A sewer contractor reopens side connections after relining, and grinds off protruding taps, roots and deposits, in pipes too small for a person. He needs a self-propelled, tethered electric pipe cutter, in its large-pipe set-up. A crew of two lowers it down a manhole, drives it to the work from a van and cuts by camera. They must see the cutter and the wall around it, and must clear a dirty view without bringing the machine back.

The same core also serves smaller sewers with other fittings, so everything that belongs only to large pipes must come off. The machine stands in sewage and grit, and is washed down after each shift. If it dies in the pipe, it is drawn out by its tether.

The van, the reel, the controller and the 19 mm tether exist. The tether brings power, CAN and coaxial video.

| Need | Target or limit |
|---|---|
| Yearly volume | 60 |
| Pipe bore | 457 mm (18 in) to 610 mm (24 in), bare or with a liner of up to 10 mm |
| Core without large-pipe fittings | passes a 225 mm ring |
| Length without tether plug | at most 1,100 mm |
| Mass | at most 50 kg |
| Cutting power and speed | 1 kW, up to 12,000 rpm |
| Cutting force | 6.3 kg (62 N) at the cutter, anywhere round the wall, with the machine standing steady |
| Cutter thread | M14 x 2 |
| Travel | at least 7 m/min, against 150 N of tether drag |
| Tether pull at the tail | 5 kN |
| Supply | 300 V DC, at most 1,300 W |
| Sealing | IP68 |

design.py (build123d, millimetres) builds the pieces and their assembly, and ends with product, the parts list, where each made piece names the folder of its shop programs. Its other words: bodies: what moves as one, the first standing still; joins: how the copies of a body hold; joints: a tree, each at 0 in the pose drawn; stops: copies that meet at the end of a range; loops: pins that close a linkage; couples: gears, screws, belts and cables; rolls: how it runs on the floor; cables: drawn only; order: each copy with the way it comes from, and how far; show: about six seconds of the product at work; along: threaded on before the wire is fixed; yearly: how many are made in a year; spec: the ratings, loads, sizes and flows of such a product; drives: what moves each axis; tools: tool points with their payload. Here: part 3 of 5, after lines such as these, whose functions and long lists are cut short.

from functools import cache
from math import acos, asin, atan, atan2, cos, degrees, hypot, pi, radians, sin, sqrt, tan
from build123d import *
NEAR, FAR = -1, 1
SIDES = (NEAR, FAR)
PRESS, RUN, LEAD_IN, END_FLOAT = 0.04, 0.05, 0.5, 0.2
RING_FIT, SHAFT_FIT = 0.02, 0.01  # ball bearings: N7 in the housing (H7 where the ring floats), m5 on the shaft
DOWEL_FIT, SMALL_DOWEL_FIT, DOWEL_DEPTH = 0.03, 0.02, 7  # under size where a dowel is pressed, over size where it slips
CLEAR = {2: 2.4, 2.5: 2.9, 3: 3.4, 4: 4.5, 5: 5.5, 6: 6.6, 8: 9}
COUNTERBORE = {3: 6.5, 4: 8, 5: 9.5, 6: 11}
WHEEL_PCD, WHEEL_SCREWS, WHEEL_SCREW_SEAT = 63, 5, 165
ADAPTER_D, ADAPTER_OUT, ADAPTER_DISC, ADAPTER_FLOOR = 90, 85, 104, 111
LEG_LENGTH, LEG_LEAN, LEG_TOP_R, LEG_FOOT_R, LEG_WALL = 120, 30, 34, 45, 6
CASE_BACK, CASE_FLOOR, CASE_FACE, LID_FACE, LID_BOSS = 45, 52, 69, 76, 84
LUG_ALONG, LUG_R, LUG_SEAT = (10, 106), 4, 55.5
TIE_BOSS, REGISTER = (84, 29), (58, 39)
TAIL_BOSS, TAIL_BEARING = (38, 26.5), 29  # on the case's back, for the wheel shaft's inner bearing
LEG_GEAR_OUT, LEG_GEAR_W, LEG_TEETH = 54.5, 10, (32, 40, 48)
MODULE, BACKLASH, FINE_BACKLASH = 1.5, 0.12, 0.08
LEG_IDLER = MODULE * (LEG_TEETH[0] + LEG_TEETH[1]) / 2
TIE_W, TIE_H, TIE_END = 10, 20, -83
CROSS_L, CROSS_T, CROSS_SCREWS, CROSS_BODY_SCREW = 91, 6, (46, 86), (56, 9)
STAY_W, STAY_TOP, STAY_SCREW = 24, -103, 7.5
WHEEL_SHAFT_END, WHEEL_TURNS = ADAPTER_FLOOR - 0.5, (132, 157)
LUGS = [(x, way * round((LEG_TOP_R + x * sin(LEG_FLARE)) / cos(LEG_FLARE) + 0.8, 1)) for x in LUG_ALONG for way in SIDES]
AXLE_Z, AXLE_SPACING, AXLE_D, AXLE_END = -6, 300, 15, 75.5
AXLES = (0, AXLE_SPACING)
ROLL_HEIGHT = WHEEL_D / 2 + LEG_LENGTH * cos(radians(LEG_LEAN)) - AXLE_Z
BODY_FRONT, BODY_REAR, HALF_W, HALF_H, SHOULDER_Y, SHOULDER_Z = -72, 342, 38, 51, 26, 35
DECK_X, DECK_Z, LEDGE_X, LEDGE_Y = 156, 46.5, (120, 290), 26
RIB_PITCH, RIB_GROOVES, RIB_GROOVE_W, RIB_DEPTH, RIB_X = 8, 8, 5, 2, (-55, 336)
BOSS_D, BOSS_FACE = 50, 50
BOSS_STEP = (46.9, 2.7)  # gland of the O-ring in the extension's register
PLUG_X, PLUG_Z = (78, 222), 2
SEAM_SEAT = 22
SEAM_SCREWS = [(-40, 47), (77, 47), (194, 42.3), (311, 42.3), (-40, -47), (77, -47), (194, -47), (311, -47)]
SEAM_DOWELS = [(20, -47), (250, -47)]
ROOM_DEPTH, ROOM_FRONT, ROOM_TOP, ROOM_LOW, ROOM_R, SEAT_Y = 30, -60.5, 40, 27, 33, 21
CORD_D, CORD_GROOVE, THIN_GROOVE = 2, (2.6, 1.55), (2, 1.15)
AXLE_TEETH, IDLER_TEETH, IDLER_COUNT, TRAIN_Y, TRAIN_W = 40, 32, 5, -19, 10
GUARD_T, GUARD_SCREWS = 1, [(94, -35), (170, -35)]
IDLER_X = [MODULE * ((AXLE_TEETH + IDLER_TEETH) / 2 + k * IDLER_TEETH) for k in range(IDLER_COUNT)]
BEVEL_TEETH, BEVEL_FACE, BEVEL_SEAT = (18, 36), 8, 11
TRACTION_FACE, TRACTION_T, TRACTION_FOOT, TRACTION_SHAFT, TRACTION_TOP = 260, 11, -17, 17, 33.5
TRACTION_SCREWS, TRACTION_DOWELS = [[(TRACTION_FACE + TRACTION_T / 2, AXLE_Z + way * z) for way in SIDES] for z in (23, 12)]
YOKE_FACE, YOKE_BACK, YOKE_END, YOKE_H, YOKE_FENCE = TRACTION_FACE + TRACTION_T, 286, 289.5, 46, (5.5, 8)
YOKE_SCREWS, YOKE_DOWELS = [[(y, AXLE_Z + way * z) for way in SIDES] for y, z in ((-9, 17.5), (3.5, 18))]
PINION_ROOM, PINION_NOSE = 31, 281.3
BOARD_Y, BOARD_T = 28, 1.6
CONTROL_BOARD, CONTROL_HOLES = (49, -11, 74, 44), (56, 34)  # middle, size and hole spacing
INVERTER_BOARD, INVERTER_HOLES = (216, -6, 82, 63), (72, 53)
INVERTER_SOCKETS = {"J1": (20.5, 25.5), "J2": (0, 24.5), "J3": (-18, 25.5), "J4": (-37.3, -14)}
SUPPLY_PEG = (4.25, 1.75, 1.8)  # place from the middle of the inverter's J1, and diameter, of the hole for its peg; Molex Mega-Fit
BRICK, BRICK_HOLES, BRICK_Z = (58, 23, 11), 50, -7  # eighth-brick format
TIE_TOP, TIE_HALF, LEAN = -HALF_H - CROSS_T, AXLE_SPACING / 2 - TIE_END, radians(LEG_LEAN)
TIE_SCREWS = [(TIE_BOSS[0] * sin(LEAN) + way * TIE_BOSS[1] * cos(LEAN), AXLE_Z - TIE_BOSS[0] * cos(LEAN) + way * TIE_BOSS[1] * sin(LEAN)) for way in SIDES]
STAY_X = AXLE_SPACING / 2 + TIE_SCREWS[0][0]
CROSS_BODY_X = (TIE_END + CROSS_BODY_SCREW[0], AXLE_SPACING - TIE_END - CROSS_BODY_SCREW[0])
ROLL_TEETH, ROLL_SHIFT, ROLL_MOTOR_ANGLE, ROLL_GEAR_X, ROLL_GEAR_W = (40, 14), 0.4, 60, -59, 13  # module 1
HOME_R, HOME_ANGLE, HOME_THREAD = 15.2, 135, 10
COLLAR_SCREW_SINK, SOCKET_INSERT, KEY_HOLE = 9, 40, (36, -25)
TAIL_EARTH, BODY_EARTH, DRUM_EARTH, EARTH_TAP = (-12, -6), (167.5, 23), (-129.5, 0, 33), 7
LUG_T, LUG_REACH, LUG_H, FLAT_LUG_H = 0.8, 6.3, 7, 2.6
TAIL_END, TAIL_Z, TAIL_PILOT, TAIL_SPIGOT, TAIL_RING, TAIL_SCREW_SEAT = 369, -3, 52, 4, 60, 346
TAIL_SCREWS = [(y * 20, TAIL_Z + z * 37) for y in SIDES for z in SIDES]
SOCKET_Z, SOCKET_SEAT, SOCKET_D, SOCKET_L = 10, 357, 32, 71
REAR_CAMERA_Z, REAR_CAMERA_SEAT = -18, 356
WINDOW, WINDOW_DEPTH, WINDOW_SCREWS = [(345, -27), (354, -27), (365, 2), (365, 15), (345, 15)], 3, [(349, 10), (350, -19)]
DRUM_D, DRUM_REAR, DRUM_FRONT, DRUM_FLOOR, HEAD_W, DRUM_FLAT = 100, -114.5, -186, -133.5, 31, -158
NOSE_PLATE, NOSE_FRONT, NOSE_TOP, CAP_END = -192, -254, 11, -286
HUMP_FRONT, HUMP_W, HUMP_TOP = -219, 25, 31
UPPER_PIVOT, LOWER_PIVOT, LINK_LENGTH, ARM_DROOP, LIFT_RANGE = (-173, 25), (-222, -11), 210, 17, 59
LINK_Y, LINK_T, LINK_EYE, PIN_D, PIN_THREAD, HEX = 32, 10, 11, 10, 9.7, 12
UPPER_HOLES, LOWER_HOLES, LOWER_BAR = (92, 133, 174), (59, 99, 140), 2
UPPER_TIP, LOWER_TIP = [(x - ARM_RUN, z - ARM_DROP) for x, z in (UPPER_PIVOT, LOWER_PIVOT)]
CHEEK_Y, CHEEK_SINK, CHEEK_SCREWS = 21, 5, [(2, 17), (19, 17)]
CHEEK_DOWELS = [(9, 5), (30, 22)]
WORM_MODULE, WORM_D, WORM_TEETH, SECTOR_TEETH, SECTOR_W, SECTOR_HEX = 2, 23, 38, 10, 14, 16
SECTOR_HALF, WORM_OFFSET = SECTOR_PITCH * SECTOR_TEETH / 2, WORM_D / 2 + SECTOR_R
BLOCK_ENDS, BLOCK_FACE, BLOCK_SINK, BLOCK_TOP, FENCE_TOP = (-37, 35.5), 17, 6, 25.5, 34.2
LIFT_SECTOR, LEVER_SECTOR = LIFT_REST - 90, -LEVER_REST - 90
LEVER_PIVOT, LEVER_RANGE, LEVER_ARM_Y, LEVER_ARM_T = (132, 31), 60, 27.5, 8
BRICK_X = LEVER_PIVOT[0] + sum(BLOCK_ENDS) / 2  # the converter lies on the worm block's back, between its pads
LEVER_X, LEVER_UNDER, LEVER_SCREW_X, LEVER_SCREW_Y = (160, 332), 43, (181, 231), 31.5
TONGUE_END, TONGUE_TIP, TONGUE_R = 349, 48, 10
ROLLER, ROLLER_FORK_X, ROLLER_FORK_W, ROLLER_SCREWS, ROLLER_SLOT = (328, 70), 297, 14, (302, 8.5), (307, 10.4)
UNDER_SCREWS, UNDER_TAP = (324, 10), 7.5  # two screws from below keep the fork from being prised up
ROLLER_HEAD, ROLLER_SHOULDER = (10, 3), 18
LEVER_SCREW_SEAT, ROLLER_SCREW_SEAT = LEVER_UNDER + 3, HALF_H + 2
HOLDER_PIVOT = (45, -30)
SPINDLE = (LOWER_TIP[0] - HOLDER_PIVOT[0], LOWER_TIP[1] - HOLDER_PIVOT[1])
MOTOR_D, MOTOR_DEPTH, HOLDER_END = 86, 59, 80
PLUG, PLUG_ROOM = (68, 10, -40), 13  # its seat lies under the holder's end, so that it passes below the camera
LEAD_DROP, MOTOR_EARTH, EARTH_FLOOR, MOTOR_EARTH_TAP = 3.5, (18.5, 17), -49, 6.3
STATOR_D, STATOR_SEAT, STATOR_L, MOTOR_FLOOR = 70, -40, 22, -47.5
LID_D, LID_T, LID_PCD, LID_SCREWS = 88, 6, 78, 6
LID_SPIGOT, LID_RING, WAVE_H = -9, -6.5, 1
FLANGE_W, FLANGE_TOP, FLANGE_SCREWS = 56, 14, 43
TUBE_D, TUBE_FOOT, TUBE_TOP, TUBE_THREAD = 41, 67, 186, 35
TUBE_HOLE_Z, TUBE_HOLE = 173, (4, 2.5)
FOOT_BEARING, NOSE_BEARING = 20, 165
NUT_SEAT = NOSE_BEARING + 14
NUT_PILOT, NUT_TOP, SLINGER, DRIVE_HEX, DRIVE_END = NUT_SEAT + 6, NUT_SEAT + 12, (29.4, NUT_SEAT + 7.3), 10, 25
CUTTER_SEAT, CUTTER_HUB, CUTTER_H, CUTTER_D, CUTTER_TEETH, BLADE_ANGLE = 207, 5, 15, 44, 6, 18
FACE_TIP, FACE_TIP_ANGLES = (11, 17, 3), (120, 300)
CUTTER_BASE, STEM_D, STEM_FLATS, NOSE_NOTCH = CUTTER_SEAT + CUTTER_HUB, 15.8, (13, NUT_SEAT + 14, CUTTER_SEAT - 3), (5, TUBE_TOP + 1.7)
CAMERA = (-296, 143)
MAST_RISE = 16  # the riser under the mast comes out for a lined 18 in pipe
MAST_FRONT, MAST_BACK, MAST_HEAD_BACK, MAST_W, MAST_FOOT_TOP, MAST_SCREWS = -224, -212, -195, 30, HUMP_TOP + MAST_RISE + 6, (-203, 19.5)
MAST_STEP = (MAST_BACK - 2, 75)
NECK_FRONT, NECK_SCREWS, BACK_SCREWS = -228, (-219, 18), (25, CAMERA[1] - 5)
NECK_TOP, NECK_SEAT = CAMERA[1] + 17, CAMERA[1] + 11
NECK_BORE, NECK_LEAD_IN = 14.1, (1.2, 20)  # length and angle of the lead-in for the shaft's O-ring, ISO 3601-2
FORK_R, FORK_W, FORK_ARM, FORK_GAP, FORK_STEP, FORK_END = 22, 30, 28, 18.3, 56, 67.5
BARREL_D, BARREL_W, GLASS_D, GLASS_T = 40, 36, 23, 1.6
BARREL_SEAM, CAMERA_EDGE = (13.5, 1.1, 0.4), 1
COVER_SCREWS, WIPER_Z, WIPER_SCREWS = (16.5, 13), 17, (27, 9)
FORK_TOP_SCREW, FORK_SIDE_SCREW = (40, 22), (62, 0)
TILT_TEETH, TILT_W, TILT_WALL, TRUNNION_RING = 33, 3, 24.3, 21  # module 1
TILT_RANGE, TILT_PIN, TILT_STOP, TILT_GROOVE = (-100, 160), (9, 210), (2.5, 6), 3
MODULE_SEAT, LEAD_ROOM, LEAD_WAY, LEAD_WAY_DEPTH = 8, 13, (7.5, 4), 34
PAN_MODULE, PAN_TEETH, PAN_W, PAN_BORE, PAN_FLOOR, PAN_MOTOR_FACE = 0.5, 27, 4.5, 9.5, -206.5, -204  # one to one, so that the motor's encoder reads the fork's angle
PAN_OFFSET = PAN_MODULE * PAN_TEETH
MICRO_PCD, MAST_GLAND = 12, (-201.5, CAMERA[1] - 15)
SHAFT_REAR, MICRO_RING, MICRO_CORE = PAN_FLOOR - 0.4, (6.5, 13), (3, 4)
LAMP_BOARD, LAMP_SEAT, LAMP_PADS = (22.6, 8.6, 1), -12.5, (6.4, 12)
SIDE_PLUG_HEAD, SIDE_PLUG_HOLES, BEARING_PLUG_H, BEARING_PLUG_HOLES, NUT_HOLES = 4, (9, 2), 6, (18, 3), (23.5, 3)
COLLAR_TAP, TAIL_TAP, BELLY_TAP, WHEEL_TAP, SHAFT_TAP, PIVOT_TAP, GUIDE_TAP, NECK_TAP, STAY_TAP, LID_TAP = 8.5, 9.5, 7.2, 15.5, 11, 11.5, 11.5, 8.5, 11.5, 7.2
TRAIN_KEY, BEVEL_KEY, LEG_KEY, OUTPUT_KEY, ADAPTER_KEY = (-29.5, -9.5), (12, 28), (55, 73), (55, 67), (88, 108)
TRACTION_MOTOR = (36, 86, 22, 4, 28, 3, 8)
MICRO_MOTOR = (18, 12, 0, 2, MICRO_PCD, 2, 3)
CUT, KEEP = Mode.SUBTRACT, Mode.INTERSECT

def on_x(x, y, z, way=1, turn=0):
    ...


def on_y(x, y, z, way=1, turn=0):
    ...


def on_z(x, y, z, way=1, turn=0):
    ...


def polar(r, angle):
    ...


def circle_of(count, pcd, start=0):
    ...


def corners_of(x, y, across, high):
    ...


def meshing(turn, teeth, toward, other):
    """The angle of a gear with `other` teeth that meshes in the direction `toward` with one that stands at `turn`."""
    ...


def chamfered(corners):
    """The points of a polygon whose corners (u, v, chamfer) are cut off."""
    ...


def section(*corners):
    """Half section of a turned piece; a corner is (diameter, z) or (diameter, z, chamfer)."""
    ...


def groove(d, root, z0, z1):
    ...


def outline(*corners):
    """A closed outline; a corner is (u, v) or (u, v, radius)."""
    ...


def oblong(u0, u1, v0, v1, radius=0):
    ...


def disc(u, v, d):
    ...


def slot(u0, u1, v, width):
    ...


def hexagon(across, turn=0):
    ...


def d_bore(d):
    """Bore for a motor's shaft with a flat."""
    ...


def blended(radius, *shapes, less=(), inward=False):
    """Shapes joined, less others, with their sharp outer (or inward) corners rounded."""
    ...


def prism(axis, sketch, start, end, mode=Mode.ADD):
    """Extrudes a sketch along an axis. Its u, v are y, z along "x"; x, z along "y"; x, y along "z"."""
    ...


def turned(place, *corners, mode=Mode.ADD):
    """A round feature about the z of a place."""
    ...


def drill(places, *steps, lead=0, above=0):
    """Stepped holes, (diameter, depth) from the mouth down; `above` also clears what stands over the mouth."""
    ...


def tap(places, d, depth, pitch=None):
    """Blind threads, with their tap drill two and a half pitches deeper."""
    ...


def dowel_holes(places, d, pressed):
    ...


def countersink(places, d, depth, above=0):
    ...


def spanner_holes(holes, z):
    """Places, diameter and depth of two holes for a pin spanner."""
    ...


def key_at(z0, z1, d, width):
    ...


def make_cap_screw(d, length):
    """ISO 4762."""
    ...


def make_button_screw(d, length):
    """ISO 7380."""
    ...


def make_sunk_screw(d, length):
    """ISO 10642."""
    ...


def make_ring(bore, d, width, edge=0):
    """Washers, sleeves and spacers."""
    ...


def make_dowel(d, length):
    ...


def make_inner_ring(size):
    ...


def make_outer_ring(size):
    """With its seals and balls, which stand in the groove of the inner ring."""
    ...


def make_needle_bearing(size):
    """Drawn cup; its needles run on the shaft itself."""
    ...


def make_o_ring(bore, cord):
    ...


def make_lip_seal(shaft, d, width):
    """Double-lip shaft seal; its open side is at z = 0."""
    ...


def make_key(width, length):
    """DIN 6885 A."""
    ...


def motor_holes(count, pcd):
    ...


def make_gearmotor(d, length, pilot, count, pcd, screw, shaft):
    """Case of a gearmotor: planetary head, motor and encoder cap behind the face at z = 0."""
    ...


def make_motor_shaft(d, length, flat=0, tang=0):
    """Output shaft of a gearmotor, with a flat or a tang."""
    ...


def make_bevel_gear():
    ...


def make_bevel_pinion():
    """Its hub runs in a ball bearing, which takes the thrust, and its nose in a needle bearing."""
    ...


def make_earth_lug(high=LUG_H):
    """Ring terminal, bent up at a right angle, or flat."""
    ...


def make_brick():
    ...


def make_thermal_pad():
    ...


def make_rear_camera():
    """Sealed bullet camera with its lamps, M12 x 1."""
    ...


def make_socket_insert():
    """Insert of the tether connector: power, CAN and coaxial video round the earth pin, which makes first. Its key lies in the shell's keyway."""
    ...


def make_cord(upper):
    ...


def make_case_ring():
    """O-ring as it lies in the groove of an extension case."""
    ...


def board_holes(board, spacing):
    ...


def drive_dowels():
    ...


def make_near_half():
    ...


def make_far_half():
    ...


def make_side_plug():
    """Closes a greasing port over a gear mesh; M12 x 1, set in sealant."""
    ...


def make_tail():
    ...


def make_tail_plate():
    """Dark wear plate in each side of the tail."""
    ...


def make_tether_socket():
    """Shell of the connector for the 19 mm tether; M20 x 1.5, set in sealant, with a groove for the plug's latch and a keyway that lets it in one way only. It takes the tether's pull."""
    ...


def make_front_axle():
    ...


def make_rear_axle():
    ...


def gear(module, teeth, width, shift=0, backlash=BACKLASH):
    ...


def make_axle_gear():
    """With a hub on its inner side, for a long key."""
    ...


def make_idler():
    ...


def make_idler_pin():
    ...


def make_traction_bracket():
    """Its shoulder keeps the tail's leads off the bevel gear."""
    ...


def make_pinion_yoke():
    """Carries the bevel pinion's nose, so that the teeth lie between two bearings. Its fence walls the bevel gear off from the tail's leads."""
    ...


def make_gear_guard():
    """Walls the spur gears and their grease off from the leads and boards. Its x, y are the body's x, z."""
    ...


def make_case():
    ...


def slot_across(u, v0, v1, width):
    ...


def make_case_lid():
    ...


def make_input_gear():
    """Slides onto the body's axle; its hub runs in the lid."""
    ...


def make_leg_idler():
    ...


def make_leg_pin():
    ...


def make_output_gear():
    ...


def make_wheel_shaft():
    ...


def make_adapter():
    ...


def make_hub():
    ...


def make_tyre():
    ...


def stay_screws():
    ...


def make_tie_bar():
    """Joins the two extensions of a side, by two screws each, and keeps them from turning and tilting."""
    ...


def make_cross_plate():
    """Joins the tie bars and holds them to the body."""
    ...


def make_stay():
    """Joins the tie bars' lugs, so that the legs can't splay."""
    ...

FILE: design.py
def cheek(way):
    """Joins both links of a side to the motor housing; measured from the lower pin."""
    x, z = UPPER_PIVOT[0] - LOWER_PIVOT[0], UPPER_PIVOT[1] - LOWER_PIVOT[1]
    with BuildPart() as plate:
        prism("y", blended(6, outline((-8, -9, 6), (10, -9, 6), (x + 3, z - 6), (x - 3, z + 6), (22, 27), (-8, 27, 3)), disc(x, z, 2 * LINK_EYE), inward=True), way * CHEEK_Y, way * HEAD_W)
        drill([on_y(u, way * HEAD_W, v, way) for u, v in ((0, 0), (x, z))], (8, HEAD_W - CHEEK_Y))
        drill([on_y(u, way * HEAD_W, v, way) for u, v in CHEEK_SCREWS], (COUNTERBORE[5], CHEEK_SINK), (CLEAR[5], HEAD_W - CHEEK_Y))
        dowel_holes([on_y(u, way * CHEEK_Y, v, -way) for u, v in CHEEK_DOWELS], 4, pressed=False)
    return plate.part


@cache
def make_near_cheek():
    return cheek(NEAR)


@cache
def make_far_cheek():
    return cheek(FAR)


# Spindle


@cache
def make_motor_housing():
    seat, side, level = PLUG
    with BuildPart() as housing:
        prism("z", blended(7.5, disc(0, 0, MOTOR_D), outline((0, -CHEEK_Y), (HOLDER_END, -CHEEK_Y, 3), (HOLDER_END, CHEEK_Y, 3), (0, CHEEK_Y)), inward=True), -MOTOR_DEPTH, 0)
        with BuildSketch(Plane.XY.offset(-MOTOR_DEPTH)):
            Circle(2 * HOLDER_END)
            Circle(MOTOR_D / 2, mode=CUT)
        extrude(amount=MOTOR_DEPTH + level - PLUG_ROOM, mode=CUT)
        prism("y", oblong(seat, HOLDER_END, -MOTOR_DEPTH, level + PLUG_ROOM), -CHEEK_Y, CHEEK_Y, CUT)
        for way in SIDES:
            prism("y", oblong(35.5, HOLDER_END, -MOTOR_DEPTH, 0), way * CHEEK_Y, way * MOTOR_D, CUT)
            tap([on_y(HOLDER_PIVOT[0] + x, way * CHEEK_Y, HOLDER_PIVOT[1] + z, way) for x, z in CHEEK_SCREWS], 5, 9.5)
            dowel_holes([on_y(HOLDER_PIVOT[0] + x, way * CHEEK_Y, HOLDER_PIVOT[1] + z, way) for x, z in CHEEK_DOWELS], 4, pressed=True)
        drill([Pos()], (STATOR_D, -STATOR_SEAT), (67, -MOTOR_FLOOR), (26, 8 + WAVE_H - MOTOR_FLOOR), lead=0.8)
        tap([Pos(x, y) for x, y in circle_of(LID_SCREWS, LID_PCD)], 4, LID_TAP)
        # The plug's thread, the way for its tail, and a channel under the stator to the earth screw, whose hole is blind and whose seat is left bare
        drill([on_x(*PLUG)], (16, 9), (14.5, 13))
        drill([on_x(seat - 13, side, level - LEAD_DROP)], (6, seat - 13 - 30))
        prism("z", Rot(0, 0, MOTOR_EARTH[1]) * slot(MOTOR_EARTH[0] - 4.3, STATOR_D / 2 - 0.2, 0, 11), EARTH_FLOOR, STATOR_SEAT, CUT)
        tap([Pos(*polar(*MOTOR_EARTH), EARTH_FLOOR)], 4, MOTOR_EARTH_TAP)
    return housing.part


@cache
def make_motor_lid():
    with BuildPart() as lid:
        revolve(section((28, LID_SPIGOT, LEAD_IN), (STATOR_D - RUN, LID_SPIGOT, LEAD_IN), *groove(STATOR_D - RUN, STATOR_D - 2.35, LID_RING - 1, LID_RING + 1), (STATOR_D - RUN, 0), (LID_D, 0), (LID_D, LID_T, 1.5), (36, LID_T), *groove(36, 33.7, LID_T + 1.5, LID_T + 3.5), (36, LID_T + 5, LEAD_IN), (22, LID_T + 5), (22, 8), (28, 8)))
        drill([Pos(x, y, LID_T) for x, y in circle_of(LID_SCREWS, LID_PCD)], (CLEAR[4], LID_T))
        tap([Pos(x, y, LID_T) for x, y in corners_of(0, 0, FLANGE_SCREWS, FLANGE_SCREWS)], 5, 9.2)
    return lid.part


@cache
def make_rotor_shaft():
    with BuildPart() as shaft:
        revolve(section((0, MOTOR_FLOOR - 8), (10 + SHAFT_FIT, MOTOR_FLOOR - 8, LEAD_IN), (10 + SHAFT_FIT, MOTOR_FLOOR), (14, MOTOR_FLOOR), (14, STATOR_SEAT - 4), (20, STATOR_SEAT - 4), (20, STATOR_SEAT - 1), (16.96, STATOR_SEAT - 1), (16.96, STATOR_SEAT + STATOR_L + 1, LEAD_IN), (15.5, STATOR_SEAT + STATOR_L + 1), (15.5, 0), (12 + SHAFT_FIT, 0), (12 + SHAFT_FIT, 10, LEAD_IN), (11.4, 10), (11.4, DRIVE_END, 1), (0, DRIVE_END)))
        with BuildSketch(Plane.XY.offset(10)):
            Circle(8)
            add(hexagon(DRIVE_HEX - RUN), mode=CUT)
        extrude(amount=DRIVE_END - 10, mode=CUT)
    return shaft.part


@cache
def make_spindle_foot():
    with BuildPart() as foot:
        revolve(section((36 + RUN, LID_T, LEAD_IN), (76, LID_T), (76, FLANGE_TOP), (50, FLANGE_TOP), (TUBE_D, FLANGE_TOP + 12), (TUBE_D, TUBE_FOOT, 0.3), *groove(TUBE_THREAD, 33.5, TUBE_FOOT, TUBE_FOOT + 2)[1:], (TUBE_THREAD, TUBE_FOOT + 10, 0.6), (25, TUBE_FOOT + 10), (25, FOOT_BEARING + 7.5), (30, FOOT_BEARING + 7.5), (30, LID_T + 5.5, LEAD_IN), (36 + RUN, LID_T + 5.5)))
        prism("z", oblong(-FLANGE_W / 2, FLANGE_W / 2, -FLANGE_W / 2, FLANGE_W / 2, 5), 0, TUBE_TOP, KEEP)
        drill([Pos(x, y, FLANGE_TOP) for x, y in corners_of(0, 0, FLANGE_SCREWS, FLANGE_SCREWS)], (CLEAR[5], FLANGE_TOP - LID_T))
    return foot.part


@cache
def make_spindle_tube():
    """Both its threads are M35 x 1, set in sealant."""
    with BuildPart() as tube:
        revolve(section((0, TUBE_FOOT), (TUBE_D, TUBE_FOOT, 0.3), (TUBE_D, TUBE_TOP, 1), (0, TUBE_TOP)))
        drill([on_z(0, 0, TUBE_FOOT, -1)], (TUBE_THREAD, 11), (TUBE_THREAD - 1, 13.5), (25, TUBE_TOP))
        drill([Pos(0, 0, TUBE_TOP)], (TUBE_THREAD, 6.5), (TUBE_THREAD - 1, 9), (30, TUBE_TOP - NOSE_BEARING))
        drill([on_x(TUBE_D / 2, 0, TUBE_HOLE_Z)], TUBE_HOLE)  # for a pin spanner
    return tube.part

@cache
def make_spindle_nose():
    """Clamps the outer rings and holds the seal; its flange stays clear of the tube."""
    width, floor = NOSE_NOTCH
    with BuildPart() as nose:
        revolve(section((27, NUT_SEAT), (32, NUT_SEAT), (32, NUT_SEAT + 1), (TUBE_THREAD, NUT_SEAT + 1, 0.5), *groove(TUBE_THREAD, 33.5, TUBE_TOP - 1.4, TUBE_TOP + END_FLOAT)[:3], (38, TUBE_TOP + END_FLOAT), (38, TUBE_TOP + 3.5, 1), (30, TUBE_TOP + 3.5, LEAD_IN), (30, NUT_SEAT + 3), (27, NUT_SEAT + 3)))
        prism("z", oblong(-TUBE_D, TUBE_D, -width / 2, width / 2), floor, CUTTER_SEAT, CUT)
    return nose.part


@cache
def make_spindle_nut():
    """Clamps the inner rings, and is the seal's track: centred on the bearings' seat. Its head slings the water off the seal, and takes a face spanner; M17 x 1, set in sealant."""
    d, low = SLINGER
    with BuildPart() as nut:
        revolve(section((17.02, NUT_SEAT, 0.3), (22, NUT_SEAT, 0.8), (22, low), (d, low), (d, NUT_TOP, LEAD_IN), (17, NUT_TOP), (17, NUT_PILOT), (17.02, NUT_PILOT)))
        drill(*spanner_holes(NUT_HOLES, NUT_TOP))
    return nut.part


@cache
def make_spindle_shaft():
    """Ends in the tool thread, M14 x 2, which the cut tightens against the collar above the spanner's flats."""
    across, low, high = STEM_FLATS
    with BuildPart() as shaft:
        revolve(section((0, 13), (17 + SHAFT_FIT, 13, LEAD_IN), (17 + SHAFT_FIT, FOOT_BEARING + 7), (20, FOOT_BEARING + 7), (20, NOSE_BEARING), (17, NOSE_BEARING), *groove(17, 15.5, NUT_PILOT - 1, NUT_PILOT + 1), (17, NUT_TOP, 0.5), (STEM_D, NUT_TOP), (STEM_D, CUTTER_SEAT), *groove(14, 11, CUTTER_SEAT, CUTTER_SEAT + 3)[1:], (14, CUTTER_SEAT + 17, 1.2), (0, CUTTER_SEAT + 17)))
        for way in SIDES:
            prism("y", oblong(-STEM_D, STEM_D, low, high), way * across / 2, way * STEM_D, CUT)
        drill([on_z(0, 0, 13, -1)], (DRIVE_HEX, DRIVE_END + 3 - 13))
        prism("z", hexagon(DRIVE_HEX), 13, DRIVE_END + 1, CUT)
    return shaft.part


@cache
def make_cutter():
    inner, outer, thick = FACE_TIP
    arms = [Rot(0, 0, 360 * k / CUTTER_TEETH) * outline((0, 0), (0, -6), (18, -6), (20.5, 0)) for k in range(CUTTER_TEETH)]
    with BuildPart() as cutter:
        prism("z", blended(2.7, disc(0, 0, 25), *arms, inward=True), 0, CUTTER_H)  # round gullets between the arms
        prism("z", disc(0, 0, 22), -CUTTER_HUB, 0)
        drill([Pos(0, 0, CUTTER_H)], (14, CUTTER_H + CUTTER_HUB))
        prism("z", Rot(0, 0, BLADE_ANGLE) * oblong(-14, 14, -2.05, 2.05), CUTTER_H - 2, CUTTER_H, CUT)
        for angle in FACE_TIP_ANGLES:
            prism("z", Rot(0, 0, angle) * slot(inner - 1.6, outer + 1.6, -thick / 2, thick + 0.1), CUTTER_H - 2, CUTTER_H, CUT)
    return cutter.part


# Stabiliser


@cache
def make_lever_arm():
    """Measured from the pivot."""
    length, top = LEDGE_X[1] - LEVER_PIVOT[0] - 4, LEVER_UNDER - LEVER_PIVOT[1]
    with BuildPart() as arm:
        prism("z", blended(4, disc(0, 0, 21), outline((0, 1), (length, 1), (length, top), (22, top), (0, 7)), inward=True), 0, LEVER_ARM_T)
        prism("z", hexagon(HEX), 0, LEVER_ARM_T, CUT)
        drill([on_y(x - LEVER_PIVOT[0], top, LEVER_ARM_T / 2) for x in LEVER_SCREW_X], (4, top))
    return arm.part


@cache
def make_lever_plate():
    """It ends in two sloping tongues, one on each side of the roller."""
    (front, rear), (start, gap), edge, under = LEVER_X, ROLLER_SLOT, LEVER_ARM_Y + LEVER_ARM_T, DECK_Z + 0.5
    side = [(LEDGE_Y + 1, under), (LEDGE_Y + 1, LEVER_UNDER), (edge, LEVER_UNDER), (edge, LEVER_UNDER + 3), (LEDGE_Y + 1, HALF_H)]
    plan = [(front, edge), (rear - edge + LEDGE_Y, edge, 8), (rear, LEDGE_Y, 7.5), (TONGUE_END, LEDGE_Y, TONGUE_R), (TONGUE_END, gap / 2, TONGUE_R), (rear, gap / 2)]
    with BuildPart() as plate:
        prism("x", outline(*side, *[(-y, z) for y, z in side[::-1]]), front, TONGUE_END)
        prism("z", outline(*plan, *[(x, -y, *rest) for x, y, *rest in plan[::-1]]), 0, 60, KEEP)
        prism("z", slot(start, TONGUE_END, 0, gap), LEVER_UNDER, HALF_H, CUT)
        prism("y", outline((rear, HALF_H), (TONGUE_END, TONGUE_TIP), (TONGUE_END, HALF_H)), -edge, edge, CUT)
        countersink([on_z(UNDER_SCREWS[0], way * UNDER_SCREWS[1], under, -1) for way in SIDES], 4, HALF_H - under)
        drill([Pos(x, way * LEVER_SCREW_Y, HALF_H) for x in LEVER_SCREW_X for way in SIDES], (COUNTERBORE[4], HALF_H - LEVER_SCREW_SEAT), (CLEAR[4], HALF_H - LEVER_UNDER))
        drill([Pos(ROLLER_SCREWS[0], way * ROLLER_SCREWS[1], HALF_H) for way in SIDES], (4, 5))
    return plate.part


@cache
def make_roller_fork():
    (x, z), (head, high) = ROLLER, ROLLER_HEAD
    with BuildPart() as fork:
        prism("y", blended(3.5, outline((ROLLER_FORK_X, HALF_H), (x + 4, HALF_H), (x + 4, z), (x - 6, z + 2), (x - 16, HALF_H + 7), (ROLLER_FORK_X, HALF_H + 7)), disc(x, z, 18), inward=True), -ROLLER_FORK_W, ROLLER_FORK_W)
        prism("z", slot(ROLLER_SLOT[0], x + 30, 0, ROLLER_SLOT[1]), HALF_H, z + 10, CUT)
        tap([on_z(UNDER_SCREWS[0], way * UNDER_SCREWS[1], HALF_H, -1) for way in SIDES], 4, UNDER_TAP)
        drill([Pos(ROLLER_SCREWS[0], way * ROLLER_SCREWS[1], HALF_H + 7) for way in SIDES], (COUNTERBORE[4] - 0.4, HALF_H + 7 - ROLLER_SCREW_SEAT), (CLEAR[4], 7))
        drill([on_y(x, -ROLLER_FORK_W, z, -1)], (head + 0.5, high + 0.2), (6, high + ROLLER_SHOULDER), (5, 2 * ROLLER_FORK_W))
    return fork.part


@cache
def make_roller():
    """Runs on a sintered bush, and wears an O-ring as its tyre."""
    with BuildPart() as roller:
        revolve(section((10, -4, 0.3), (29, -4, LEAD_IN), *groove(29, 25, -2.075, 2.075), (29, 4, LEAD_IN), (10, 4, 0.3)))
    return roller.part


# Camera


@cache
def make_mast_riser():
    """Lies between the nose and the mast's foot, and is held by the mast's screws."""
    top = HUMP_TOP + MAST_RISE
    with BuildPart() as riser:
        prism("z", oblong(HUMP_FRONT, NOSE_PLATE - 0.3, -HUMP_W, HUMP_W, 2), HUMP_TOP, top)
        drill([Pos(MAST_SCREWS[0], way * MAST_SCREWS[1], top) for way in SIDES], (CLEAR[5], MAST_RISE))
    return riser.part


@cache
def make_mast():
    z = CAMERA[1]
    head = Face(Wire.make_polygon(chamfered([(-MAST_W, z - 31, 5), (MAST_W, z - 31, 5), (MAST_W, z + 26, 6), (-MAST_W, z + 26, 6)])))
    with BuildPart() as mast:
        prism("y", outline((MAST_FRONT, NOSE_TOP + MAST_RISE + 0.3), (NOSE_PLATE - 0.3, NOSE_TOP + MAST_RISE + 0.3), (NOSE_PLATE - 0.3, MAST_FOOT_TOP), (MAST_STEP[0], MAST_FOOT_TOP), MAST_STEP, (MAST_BACK, MAST_STEP[1]), (MAST_BACK, z - FORK_R), (MAST_FRONT, z - FORK_R)), -MAST_W, MAST_W)
        prism("x", head, MAST_BACK, MAST_HEAD_BACK)
        prism("z", oblong(HUMP_FRONT - 1.5, 0, -HUMP_W - 1.5, HUMP_W + 1.5, 3.2), 0, HUMP_TOP + MAST_RISE, CUT)
        drill([Pos(MAST_SCREWS[0], way * MAST_SCREWS[1], MAST_FOOT_TOP) for way in SIDES], (CLEAR[5], 10))
        tap([Pos(NECK_SCREWS[0], way * NECK_SCREWS[1], z - FORK_R) for way in SIDES], 4, NECK_TAP)
        # Rooms for the camera's roll gears and motor
        prism("x", Rot(0, 0, 90) * slot(z - FORK_R + 0.6, z + 9.5, 0, 19), MAST_BACK, PAN_FLOOR, CUT)
        prism("x", oblong(-14, 14, z - 23, z + 14, 5.5), PAN_MOTOR_FACE, MAST_HEAD_BACK, CUT)
        drill([on_x(PAN_FLOOR, 0, z, -1)], (MICRO_CORE[0] + 0.2, 5))
        drill([on_x(PAN_FLOOR, 0, z - PAN_OFFSET, -1)], (4.5, 5))
        countersink([on_x(PAN_FLOOR, y, z - PAN_OFFSET, -1) for y, _ in motor_holes(2, MICRO_PCD)], 2, 5)
        drill([on_x(MAST_HEAD_BACK, way * BACK_SCREWS[0], BACK_SCREWS[1]) for way in SIDES], (CLEAR[3], MAST_HEAD_BACK - MAST_BACK))
        drill([on_y(MAST_GLAND[0], MAST_W, MAST_GLAND[1])], (10, 6), (9, 8.5), (4.5, MAST_W - 10))
    return mast.part


@cache
def make_mast_cover():
    """Its z points rearward, and it is bedded in sealant."""
    with BuildPart() as cover:
        prism("z", blended(3, oblong(-20, 20, -28, 20, 7), slot(-29, 29, BACK_SCREWS[1] - CAMERA[1], 9), inward=True), 0, 2)
        prism("z", oblong(-20, 20, -28, 20, 7), 2, 5.5)
        chamfer(cover.edges().group_by(Axis.Z)[-1], 3)
        prism("z", oblong(-13, 13, -23, 13, 5.5), 0, 3.5, CUT)
        drill([Pos(way * BACK_SCREWS[0], BACK_SCREWS[1] - CAMERA[1], 2) for way in SIDES], (CLEAR[3], 2))
    return cover.part


@cache
def make_neck():
    """Carries the bearings that the camera rolls in, and is bedded on the mast in sealant. Its mouth is wider than the shaft's O-ring, and draws it in."""
    z, (lead, slope) = CAMERA[1], NECK_LEAD_IN
    with BuildPart() as neck:
        prism("x", oblong(-MAST_W, MAST_W, z - FORK_R, NECK_TOP), NECK_FRONT, MAST_BACK)
        chamfer(neck.edges().group_by(Axis.X)[0], CAMERA_EDGE)
        drill([on_x(MAST_BACK, 0, z)], (21 - RING_FIT, 10), (18, 10.5), (NECK_BORE, 16), lead=0.3)
        turned(on_x(NECK_FRONT, 0, z), (0, 0), (NECK_BORE + 2 * lead * tan(radians(slope)), 0), (NECK_BORE, lead), (0, lead), mode=CUT)
        for way in SIDES:
            prism("z", slot_across(NECK_SCREWS[0], way * NECK_SCREWS[1], way * 50, 10), NECK_SEAT, NECK_TOP, CUT)
        drill([Pos(NECK_SCREWS[0], way * NECK_SCREWS[1], NECK_SEAT) for way in SIDES], (CLEAR[4], NECK_SEAT - z + FORK_R))
        tap([on_x(MAST_BACK, way * BACK_SCREWS[0], BACK_SCREWS[1]) for way in SIDES], 3, 7)
    return neck.part


@cache
def make_camera_shaft():
    """Hollow, with the camera's slip ring in its rear end. Its z is the body's x."""
    start, seat = CAMERA[0] + FORK_END - 9, SHAFT_REAR - MICRO_RING[1]
    with BuildPart() as shaft:
        revolve(section((5, start, 0.3), (14 + PRESS, start, LEAD_IN), (14 + PRESS, start + 9), (14, start + 9), *groove(14, 11.7, NECK_FRONT + 1.5, NECK_FRONT + 3.5), (14, MAST_BACK - 10, 0.3), (12, MAST_BACK - 10), (12, MAST_BACK - 0.1, 0.3), (PAN_BORE + PRESS, MAST_BACK - 0.1), (PAN_BORE + PRESS, SHAFT_REAR, 0.3), (MICRO_RING[0] + 0.1, SHAFT_REAR, 0.3), (MICRO_RING[0] + 0.1, seat), (5, seat)))
    return shaft.part


def small_gear(module, teeth, width, bore):
    with BuildPart() as wheel:
        gear(module, teeth, width, 0, FINE_BACKLASH)
        drill([Pos(0, 0, width)], (bore, width), lead=0.3)
    return wheel.part


@cache
def make_pan_gear():
    return small_gear(PAN_MODULE, PAN_TEETH, PAN_W + 0.5, PAN_BORE)


def motor_pinion(module, teeth, width):
    with BuildPart() as wheel:
        gear(module, teeth, width, 0, FINE_BACKLASH)
        prism("z", d_bore(MICRO_MOTOR[-1]), 0, width, CUT)
    return wheel.part


@cache
def make_pan_pinion():
    return motor_pinion(PAN_MODULE, PAN_TEETH, PAN_W)


@cache
def make_tilt_gear():
    """Carries the pin that ends the tilt."""
    with BuildPart() as wheel:
        add(small_gear(1, TILT_TEETH, TILT_W, 6))
        drill([Pos(*polar(*TILT_PIN), TILT_W)], (TILT_STOP[0] - SMALL_DOWEL_FIT, TILT_W))
    return wheel.part


@cache
def make_tilt_pinion():
    return motor_pinion(1, TILT_TEETH, TILT_W)


def tilt_groove():
    """The arc that the tilt gear's pin runs in; its ends are the stops."""
    (r, angle), (down, up) = TILT_PIN, TILT_RANGE
    play = degrees((TILT_GROOVE - TILT_STOP[0]) / 2 / r)
    with BuildSketch() as sketch:
        with BuildLine():
            arc = CenterArc((0, 0), r, angle - up + play, up - down - 2 * play)
        SlotArc(arc.edge(), TILT_GROOVE)
    return sketch.sketch


@cache
def make_fork():
    """Measured from the tilt axis."""
    with BuildPart() as fork:
        prism("y", disc(0, 0, 2 * FORK_R) + oblong(0, FORK_END, -FORK_R, FORK_R), -FORK_W, FORK_W)
        chamfer(fork.edges().group_by(Axis.X)[-1], CAMERA_EDGE)
        prism("z", oblong(-40, 21.5, -FORK_GAP, FORK_GAP, 3.2), -FORK_R, FORK_R, CUT)
        prism("z", oblong(0, 33, -FORK_GAP, FORK_GAP, 3.2), WIPER_Z, FORK_R, CUT)
        for way in SIDES:
            prism("y", oblong(-40, FORK_STEP, -30, 30), way * FORK_ARM, way * FORK_W, CUT)
            prism("y", blended(2, disc(0, 0, 36.4), disc(TILT_TEETH, 0, 36.4), inward=True), way * TILT_WALL, way * FORK_W, CUT)
            tap([on_y(COVER_SCREWS[0], way * FORK_ARM, s * COVER_SCREWS[1], way) for s in SIDES], 2, 6.7)
            drill([on_y(0, way * TILT_WALL, 0, way)], (10, 10), lead=0.3)
        prism("y", tilt_groove(), -TILT_WALL, TILT_GROOVE - TILT_WALL, CUT)
        # Room for the tilt motor
        prism("y", oblong(TILT_TEETH - 9.6, TILT_TEETH + 17.5, -9.6, 9.6, 6.5), 3 - TILT_WALL, FORK_ARM, CUT)
        drill([on_y(TILT_TEETH, -TILT_WALL, 0, -1)], (3.5, 3))
        countersink([on_y(TILT_TEETH + x, -TILT_WALL, 0, -1) for x, _ in motor_holes(2, MICRO_PCD)], 2, 3)
        drill([on_x(FORK_END, 0, 0)], (14, 9), (5, 18), lead=0.3)
        tap([Pos(WIPER_SCREWS[0], way * WIPER_SCREWS[1], WIPER_Z) for way in SIDES], 2.5, 4.8)
        tap([on_y(FORK_SIDE_SCREW[0], -FORK_W, FORK_SIDE_SCREW[1], -1), Pos(*FORK_TOP_SCREW, FORK_R)], 3, 5)
    return fork.part


@cache
def make_fork_cover():
    """Bedded in sealant."""
    thick = FORK_W - FORK_ARM
    with BuildPart() as cover:
        prism("z", blended(2, disc(0, 0, 2 * FORK_R - 1), oblong(0, FORK_STEP - 0.2, 0.5 - FORK_R, FORK_R - 0.5)), 0, thick)
        chamfer(cover.edges().group_by(Axis.Z)[-1], 1.2)
        revolve(section((0, thick), (22, thick), (22, thick + 0.8, 0.5), (0, thick + 0.8)))
        countersink([Pos(COVER_SCREWS[0], way * COVER_SCREWS[1], thick) for way in SIDES], 2, thick)
    return cover.part


def barrel_blank():
    """A seam sets off a rim at each end."""
    start, width, depth = BARREL_SEAM
    side = [*groove(BARREL_D, BARREL_D - 2 * depth, start, start + width), (BARREL_D, BARREL_W / 2, CAMERA_EDGE), (0, BARREL_W / 2)]
    return on_y(0, 0, 0) * Solid.revolve(section(*[(d, -z, *edge) for d, z, *edge in side[::-1]], *side), 360, Axis.Z)


@cache
def make_barrel():
    """The camera's head; it looks along -x. A way beside the module leads the wires from the trunnion to its back and to the lamp board."""
    r = BARREL_D / 2
    with BuildPart() as barrel:
        add(barrel_blank())
        drill([on_x(-r, 0, 0, -1)], (GLASS_D, r + LAMP_SEAT), (15, r + MODULE_SEAT), (LEAD_ROOM, r + LEAD_ROOM))
        drill([on_x(-r, LEAD_WAY[0], 0, -1)], (LEAD_WAY[1], LEAD_WAY_DEPTH))
        drill([on_y(0, way * BARREL_W / 2, 0, way) for way in SIDES], (8, 6.5), lead=0.3)
        drill([on_y(0, BARREL_W / 2, 0)], (LEAD_WAY[1], 12))
    return barrel.part


@cache
def make_baffle():
    """Seats the glass, and keeps the lamps' light out of the lens."""
    back, inside = LAMP_SEAT - LAMP_BOARD[2], BARREL_D - 2 * GLASS_T
    with BuildPart() as baffle:
        for bore, d in ((GLASS_D - 2.2, GLASS_D - 0.2), (LAMP_BOARD[1], LAMP_BOARD[1] + 1.8)):
            turned(on_x(0, 0, 0), *groove(bore, d, -inside / 2 - 1, back))
        for way in SIDES:
            prism("x", oblong(way * (LAMP_BOARD[1] / 2 + 0.4), way * (GLASS_D / 2 - 0.6), -0.6, 0.6), -inside / 2 - 1, back - 3)
        prism("y", disc(0, 0, inside), -BARREL_W, BARREL_W, KEEP)
    return baffle.part


def trunnion(bore, *end):
    """Its z is measured from the middle plane."""
    with BuildPart() as pin:
        revolve(section((bore, 11.5), (8 + PRESS, 11.5, LEAD_IN), (8 + PRESS, BARREL_W / 2), (8, BARREL_W / 2), *groove(8, 6.5, TRUNNION_RING - 0.75, TRUNNION_RING + 0.75), *end))
    return pin.part


@cache
def make_gear_trunnion():
    return trunnion(3, (8, TILT_WALL + 0.3), (6 + PRESS, TILT_WALL + 0.3), (6 + PRESS, TILT_WALL + 3.3, 0.3), (3, TILT_WALL + 3.3))


@cache
def make_lead_trunnion():
    return trunnion(LEAD_WAY[1], (8, TILT_WALL - 1, 0.3), (LEAD_WAY[1], TILT_WALL - 1, 0.8))


@cache
def make_trunnion_bush():
    with BuildPart() as bush:
        revolve(section((8.06, 0, 0.3), (10 + PRESS, 0, 0.3), (10 + PRESS, TILT_WALL - FORK_GAP + 0.2), (8.06, TILT_WALL - FORK_GAP + 0.2, 0.3)))
    return bush.part


def wiper_strip(front, thickness):
    with BuildPart() as strip:
        prism("z", outline((front, -17.8), (32.5, -17.8, 3), (32.5, 17.8, 3), (front, 17.8)), 0, thickness)
        drill([Pos(WIPER_SCREWS[0], way * WIPER_SCREWS[1], thickness) for way in SIDES], (CLEAR[2.5], thickness))
    return strip.part


@cache
def make_wiper():
    """Its lip is drawn a little into the barrel."""
    return wiper_strip(10.2, 1.5)


@cache
def make_scraper():
    return wiper_strip(8.4, 0.5)


@cache
def make_wiper_clamp():
    return wiper_strip(20, 4)


# Boards


def board(size, spacing, corner):
    with BuildPart() as laminate:
        prism("z", oblong(-size[2] / 2, size[2] / 2, -size[3] / 2, size[3] / 2, corner), 0, BOARD_T)
        drill([Pos(x, y, BOARD_T) for x, y in corners_of(0, 0, *spacing)], (3.2, BOARD_T))
    return laminate.part


@cache
def make_control_board():
    return board(CONTROL_BOARD, CONTROL_HOLES, 4)


@cache
def make_inverter_board():
    *peg, d = SUPPLY_PEG
    with BuildPart() as laminate:
        add(board(INVERTER_BOARD, INVERTER_HOLES, 6))
        drill([Pos(*INVERTER_SOCKETS["J1"], BOARD_T) * Pos(*peg)], (d, BOARD_T))
    return laminate.part


@cache
def make_lamp_board():
    with BuildPart() as laminate:
        revolve(section(*groove(*LAMP_BOARD[:2], 0, LAMP_BOARD[2])))
    return laminate.part


# Places

BODY = Pos(0, 0, ROLL_HEIGHT)
SQUEEZE, THIN_SQUEEZE = CORD_GROOVE[1] / 2, THIN_GROOVE[1] / 2


def at_x(*place):
    return BODY * on_x(*place)


def at_y(*place):
    return BODY * on_y(*place)


def at_z(*place):
    return BODY * on_z(*place)


TRAIN_TEETH, TRAIN_TURNS = [AXLE_TEETH, *[IDLER_TEETH] * IDLER_COUNT, AXLE_TEETH], [0]
for teeth, other in zip(TRAIN_TEETH, TRAIN_TEETH[1:]):
    TRAIN_TURNS.insert(0, meshing(TRAIN_TURNS[0], teeth, 180, other) % (360 / other))
AXLE_TURNS = (TRAIN_TURNS[0], TRAIN_TURNS[-1])
AXLE_PLACES = [at_y(x, 0, AXLE_Z, 1, turn) for x, turn in zip(AXLES, AXLE_TURNS)]
BEVEL_TURN = 180 / BEVEL_TEETH[0]


def leg(end, way):
    """The places of an extension's case, input gear, idler and wheel shaft."""
    lean = 270 + SIDES[end] * LEG_LEAN
    idler_turn = meshing(AXLE_TURNS[end], LEG_TEETH[0], lean, LEG_TEETH[1])
    wheel_turn, tooth = meshing(idler_turn, LEG_TEETH[1], lean, LEG_TEETH[2]), 360 / LEG_TEETH[2]
    wheel_turn += tooth * round((WHEEL_TURNS[end] - wheel_turn) / tooth)
    turns = ((0, lean), (0, AXLE_TURNS[end]), (LEG_IDLER, idler_turn), (LEG_LENGTH, wheel_turn))
    return [at_y(AXLES[end] + polar(along, lean)[0], 0, AXLE_Z + polar(along, lean)[1], way, turn) for along, turn in turns]


LEGS = [(end, way) for end in (0, 1) for way in SIDES]
CASES, INPUTS, LEG_IDLERS, WHEELS = zip(*[leg(end, way) for end, way in LEGS])
IDLERS = [at_y(x, TRAIN_Y - TRAIN_W, AXLE_Z, 1, turn) for x, turn in zip(IDLER_X, TRAIN_TURNS[1:])]
ROLL_SHAFT, HOME = at_x(0, 0, 0, 1, 90), polar(HOME_R, HOME_ANGLE)
ROLL_PINION_TURN = meshing(90, ROLL_TEETH[0], ROLL_MOTOR_ANGLE, ROLL_TEETH[1])
WORMS = [at_x(x, 0, z - WORM_OFFSET, 1, 90) for x, z in (UPPER_PIVOT, LEVER_PIVOT)]
WORM_TURNS = [Rot(0, 0, 180 - WORM_TEETH * (angle + 90)) for angle in (LIFT_SECTOR, LEVER_SECTOR)]
PIVOTS = [at_y(UPPER_PIVOT[0], 0, UPPER_PIVOT[1], -1, LIFT_SECTOR), at_y(LEVER_PIVOT[0], 0, LEVER_PIVOT[1], -1, LEVER_SECTOR)]
PIVOT_ENDS = [(*pivot, way, end) for pivot, end in ((UPPER_PIVOT, LINK_Y + LINK_T), (LEVER_PIVOT, LEVER_ARM_Y + LEVER_ARM_T)) for way in SIDES]
UPPER_LINKS, LOWER_LINKS = [[at_y(x, y, z, -1, 180 + ARM_DROOP) for y in (-LINK_Y, LINK_Y + LINK_T)] for x, z in (UPPER_PIVOT, LOWER_PIVOT)]
PINS = [(x, z, way) for x, z in (LOWER_PIVOT, UPPER_TIP, LOWER_TIP) for way in SIDES]
GUIDE = LOWER_LINKS[1] * Pos(LOWER_HOLES[1], LOWER_BAR, LINK_T)
MOTOR = BODY * Pos(SPINDLE[0], 0, SPINDLE[1])
FORK = BODY * Pos(CAMERA[0], 0, CAMERA[1])
PAN_PINION_TURN, TILT_PINION_TURN = meshing(0, PAN_TEETH, 270, PAN_TEETH), meshing(0, TILT_TEETH, 0, TILT_TEETH)
MICRO_MOTORS = [at_x(PAN_MOTOR_FACE, 0, CAMERA[1] - PAN_OFFSET, -1), FORK * on_y(TILT_TEETH, 3 - TILT_WALL, 0, -1)]
EARTHS = [at_x(BODY_REAR - TAIL_SPIGOT, *TAIL_EARTH, -1, 90), at_y(BODY_EARTH[0], SEAT_Y, BODY_EARTH[1], -1, 90), at_x(*DRUM_EARTH, -1, 225)]
MOTOR_LUG, TILT_GEAR = MOTOR * on_z(*polar(*MOTOR_EARTH), EARTH_FLOOR, 1, MOTOR_EARTH[1]), FORK * on_y(0, -TILT_WALL - 0.3, 0, -1)
BOARD_HOLES = board_holes(CONTROL_BOARD, CONTROL_HOLES) + board_holes(INVERTER_BOARD, INVERTER_HOLES)

if __name__ == "__main__":
    assembly = Compound(children=[
        BODY * make_far_half(),  # Far half-1
        BODY * make_near_half(),  # Near half-1
        *[at_y(x, -6, z) * make_dowel(4, 12) for x, z in SEAM_DOWELS],  # Seam dowel
        *[at_y(x, SEAM_SEAT, z) * make_cap_screw(4, 30) for x, z in SEAM_SCREWS],  # Seam screw
        BODY * Pos(0, -SQUEEZE, 0) * make_cord(True),  # Upper cord-1
        BODY * Pos(0, -SQUEEZE, 0) * make_cord(False),  # Lower cord-1
        *[at_y(x, RIB_DEPTH - HALF_W, PLUG_Z, -1) * make_side_plug() for x in PLUG_X],  # Side plug
        at_y(CONTROL_BOARD[0], BOARD_Y, CONTROL_BOARD[1], -1) * make_control_board(),  # Control board-1
        at_y(INVERTER_BOARD[0], BOARD_Y, INVERTER_BOARD[1], -1) * make_inverter_board(),  # Inverter board-1
        at_y(INVERTER_BOARD[0], BOARD_Y, INVERTER_BOARD[1]) * make_thermal_pad(),  # Thermal pad-1
        *[at_y(x, BOARD_Y - BOARD_T, z, -1) * make_button_screw(3, 6) for x, z in BOARD_HOLES],  # Board screw
        at_y(BRICK_X, SEAT_Y, BRICK_Z) * make_brick(),  # Converter-1
        *[at_y(BRICK_X + way * BRICK_HOLES / 2, SEAT_Y + 6, BRICK_Z) * make_cap_screw(3, 12) for way in SIDES],  # Converter screw
        AXLE_PLACES[0] * make_front_axle(),  # Front axle-1
        AXLE_PLACES[1] * make_rear_axle(),  # Rear axle-1
        *[place * Pos(0, 0, ROOM_DEPTH) * make_inner_ring("6002") for place in INPUTS],  # Axle bearing inner
        *[place * Pos(0, 0, ROOM_DEPTH) * make_outer_ring("6002") for place in INPUTS],  # Axle bearing outer
        *[place * Pos(0, 0, BOSS_FACE - 7) * make_lip_seal(AXLE_D, 26, 7) for place in INPUTS],  # Axle seal
        *[place * Pos(0, 0, BOSS_FACE - BOSS_STEP[1] / 2) * make_o_ring(46.5, 2) for place in INPUTS],  # Boss O-ring
        *[place * key_at(*TRAIN_KEY, AXLE_D, 5) * make_key(5, 20) for place in AXLE_PLACES],  # Axle gear key
        at_y(0, -BLOCK_FACE, 0, -1) * make_gear_guard(),  # Gear guard-1
        *[at_y(x, -BLOCK_FACE - GUARD_T, z, -1) * make_button_screw(3, 6) for x, z in GUARD_SCREWS],  # Guard screw
        *[at_y(x, TRAIN_Y, AXLE_Z, -1, turn) * make_axle_gear() for x, turn in zip(AXLES, AXLE_TURNS)],  # Axle gear
        *[place * make_idler() for place in IDLERS],  # Idler
        *[place * Pos(0, 0, -5.5) * make_idler_pin() for place in IDLERS],  # Idler pin
        *[place * Pos(0, 0, 2) * make_inner_ring("6001") for place in IDLERS],  # Idler bearing inner
        *[place * Pos(0, 0, 2) * make_outer_ring("6001") for place in IDLERS],  # Idler bearing outer
        AXLE_PLACES[1] * key_at(*BEVEL_KEY, AXLE_D, 5) * make_key(5, 16),  # Bevel key-1
        AXLE_PLACES[1] * make_bevel_gear(),  # Bevel gear-1
        at_x(AXLES[1], 0, AXLE_Z, -1, BEVEL_TURN) * make_bevel_pinion(),  # Bevel pinion-1
        *[at_y(x, SEAT_Y - 6, z) * make_dowel(5, 12) for x, z in drive_dowels()],  # Drive dowel
        BODY * make_traction_bracket(),  # Travel bracket-1
        at_x(YOKE_FACE, 0, AXLE_Z, -1) * make_inner_ring("6801"),  # Pinion bearing inner-1
        at_x(YOKE_FACE, 0, AXLE_Z, -1) * make_outer_ring("6801"),  # Pinion bearing outer-1
        BODY * make_pinion_yoke(),  # Pinion yoke-1
        at_x(PINION_NOSE, 0, AXLE_Z) * make_needle_bearing("HK0808"),  # Travel needle bearing-1
        *[at_x(YOKE_FACE - 5, y, z) * make_dowel(3, 10) for y, z in YOKE_DOWELS],  # Yoke dowel
        *[at_x(YOKE_BACK, y, z) * make_cap_screw(4, 25) for y, z in YOKE_SCREWS],  # Yoke screw
        at_x(TRACTION_FACE, 0, AXLE_Z) * make_gearmotor(*TRACTION_MOTOR),  # Travel motor-1
        at_x(TRACTION_FACE, 0, AXLE_Z, 1, BEVEL_TURN) * make_motor_shaft(8, TRACTION_SHAFT, flat=TRACTION_SHAFT - 2),  # Travel motor shaft-1
        *[at_x(YOKE_FACE, y, AXLE_Z + z) * make_sunk_screw(3, 16) for y, z in motor_holes(*TRACTION_MOTOR[3:5])],  # Travel motor screw
        *[at_y(x, TRACTION_FOOT, z, -1) * make_cap_screw(4, 45) for x, z in TRACTION_SCREWS],  # Travel bracket screw

        *[place * make_case() for place in CASES],  # Extension case
        *[place * make_case_lid() for place in CASES],  # Extension lid
        *[place * Pos(0, 0, CASE_FACE - THIN_SQUEEZE) * make_case_ring() for place in CASES],  # Extension O-ring
        *[place * on_z(x, y, LUG_SEAT, -1) * make_cap_screw(4, 20) for place in CASES for x, y in LUGS],  # Extension screw
        *[place * Pos(TIE_BOSS[0], way * TIE_BOSS[1], CASE_FACE - 6) * make_dowel(4, 10) for place in CASES for way in SIDES],  # Extension dowel
        *[place * key_at(*LEG_KEY, AXLE_D, 5) * make_key(5, 18) for place in INPUTS],  # Input key
        *[place * Pos(0, 0, LEG_GEAR_OUT) * make_input_gear() for place in INPUTS],  # Input gear
        *[place * Pos(0, 0, CASE_FACE) * make_inner_ring("6805") for place in INPUTS],  # Input bearing inner
        *[place * Pos(0, 0, CASE_FACE) * make_outer_ring("6805") for place in INPUTS],  # Input bearing outer
        *[place * Pos(0, 0, LEG_GEAR_OUT) * make_leg_idler() for place in LEG_IDLERS],  # Extension idler
        *[place * Pos(0, 0, CASE_FLOOR - 5) * make_leg_pin() for place in LEG_IDLERS],  # Extension pin
        *[place * Pos(0, 0, LEG_GEAR_OUT + 2) * make_inner_ring("6001") for place in LEG_IDLERS],  # Extension bearing inner
        *[place * Pos(0, 0, LEG_GEAR_OUT + 2) * make_outer_ring("6001") for place in LEG_IDLERS],  # Extension bearing outer
        *[place * make_wheel_shaft() for place in WHEELS],  # Wheel shaft
        *[place * key_at(*OUTPUT_KEY, 20, 6) * make_key(6, 12) for place in WHEELS],  # Output key
        *[place * Pos(0, 0, LEG_GEAR_OUT) * make_output_gear() for place in WHEELS],  # Output gear
        *[place * Pos(0, 0, TAIL_BEARING) * make_inner_ring("6002") for place in WHEELS],  # Tail bearing inner
        *[place * Pos(0, 0, TAIL_BEARING) * make_outer_ring("6002") for place in WHEELS],  # Tail bearing outer
        *[place * Pos(0, 0, CASE_FACE) * make_inner_ring("6904") for place in WHEELS],  # Wheel bearing inner
        *[place * Pos(0, 0, CASE_FACE) * make_outer_ring("6904") for place in WHEELS],  # Wheel bearing outer
        *[place * on_z(0, 0, LID_BOSS, -1) * make_lip_seal(20, 30, 5) for place in WHEELS],  # Wheel seal
        *[place * key_at(*ADAPTER_KEY, 17, 5) * make_key(5, 20) for place in WHEELS],  # Adapter key
        *[place * make_adapter() for place in WHEELS],  # Wheel adapter
        *[place * Pos(0, 0, ADAPTER_FLOOR) * make_ring(6.4, 24, 2) for place in WHEELS],  # Adapter washer
        *[place * Pos(0, 0, ADAPTER_FLOOR + 2) * make_cap_screw(6, 16) for place in WHEELS],  # Adapter screw
        *[place * make_hub() for place in WHEELS],  # Hub
        *[place * make_tyre() for place in WHEELS],  # Tyre
        *[place * Pos(x, y, WHEEL_SCREW_SEAT) * make_cap_screw(5, 60) for place in WHEELS for x, y in circle_of(WHEEL_SCREWS, WHEEL_PCD)],  # Wheel screw
        *[at_z(AXLE_SPACING / 2, way * (CASE_BACK - TIE_W / 2), 0) * make_tie_bar() for way in SIDES],  # Tie bar
        *[at_y(AXLES[end] + SIDES[end] * x, way * (CASE_BACK - TIE_W), z, -way) * make_cap_screw(6, 20) for end, way in LEGS for x, z in TIE_SCREWS],  # Tie screw
        *[at_z(AXLE_SPACING / 2 + end * STAY_X, 0, STAY_TOP) * make_stay() for end in SIDES],  # Stay
        *[at_z(AXLE_SPACING / 2 + x, way * (CASE_BACK - TIE_W / 2), STAY_TOP - CROSS_T, -1) * make_cap_screw(4, 16) for x in stay_screws() for way in SIDES],  # Stay screw
        *[at_z(AXLE_SPACING / 2 + end * TIE_HALF, 0, TIE_TOP, 1, 90 + end * 90) * make_cross_plate() for end in SIDES],  # Cross plate
        *[at_z(AXLE_SPACING / 2 + end * (TIE_HALF - x), way * (CASE_BACK - TIE_W / 2), TIE_TOP - TIE_H, -1) * make_cap_screw(4, 25) for end in SIDES for x in CROSS_SCREWS for way in SIDES],  # Cross screw
        *[at_z(x, way * CROSS_BODY_SCREW[1], TIE_TOP, -1) * make_cap_screw(4, 12) for x in CROSS_BODY_X for way in SIDES],  # Belly screw
        BODY * make_tail(),  # Tail-1
        at_x(BODY_REAR + SQUEEZE, 0, TAIL_Z) * make_o_ring(TAIL_RING - 2, 2),  # Tail O-ring-1
        *[at_x(TAIL_SCREW_SEAT, y, z) * make_cap_screw(5, 12) for y, z in TAIL_SCREWS],  # Tail screw
        *[at_y(0, y, 0, -1) * make_tail_plate() for y in (WINDOW_DEPTH - HALF_W, HALF_W - WINDOW_DEPTH + 1.5)],  # Tail plate
        *[at_y(x, way * (HALF_W - WINDOW_DEPTH + 1.5), z, way) * make_button_screw(2.5, 5) for way in SIDES for x, z in WINDOW_SCREWS],  # Tail plate screw
        at_x(SOCKET_SEAT, 0, SOCKET_Z, 1, 90) * make_tether_socket(),  # Tether socket-1
        at_x(SOCKET_SEAT + SOCKET_INSERT, 0, SOCKET_Z, 1, 90) * make_socket_insert(),  # Socket insert-1
        at_x(REAR_CAMERA_SEAT, 0, REAR_CAMERA_Z) * make_rear_camera(),  # Rear camera-1
        *[place * make_earth_lug() for place in EARTHS[:2]],  # Earth lug
        EARTHS[2] * make_earth_lug(FLAT_LUG_H),  # Drum earth lug-1
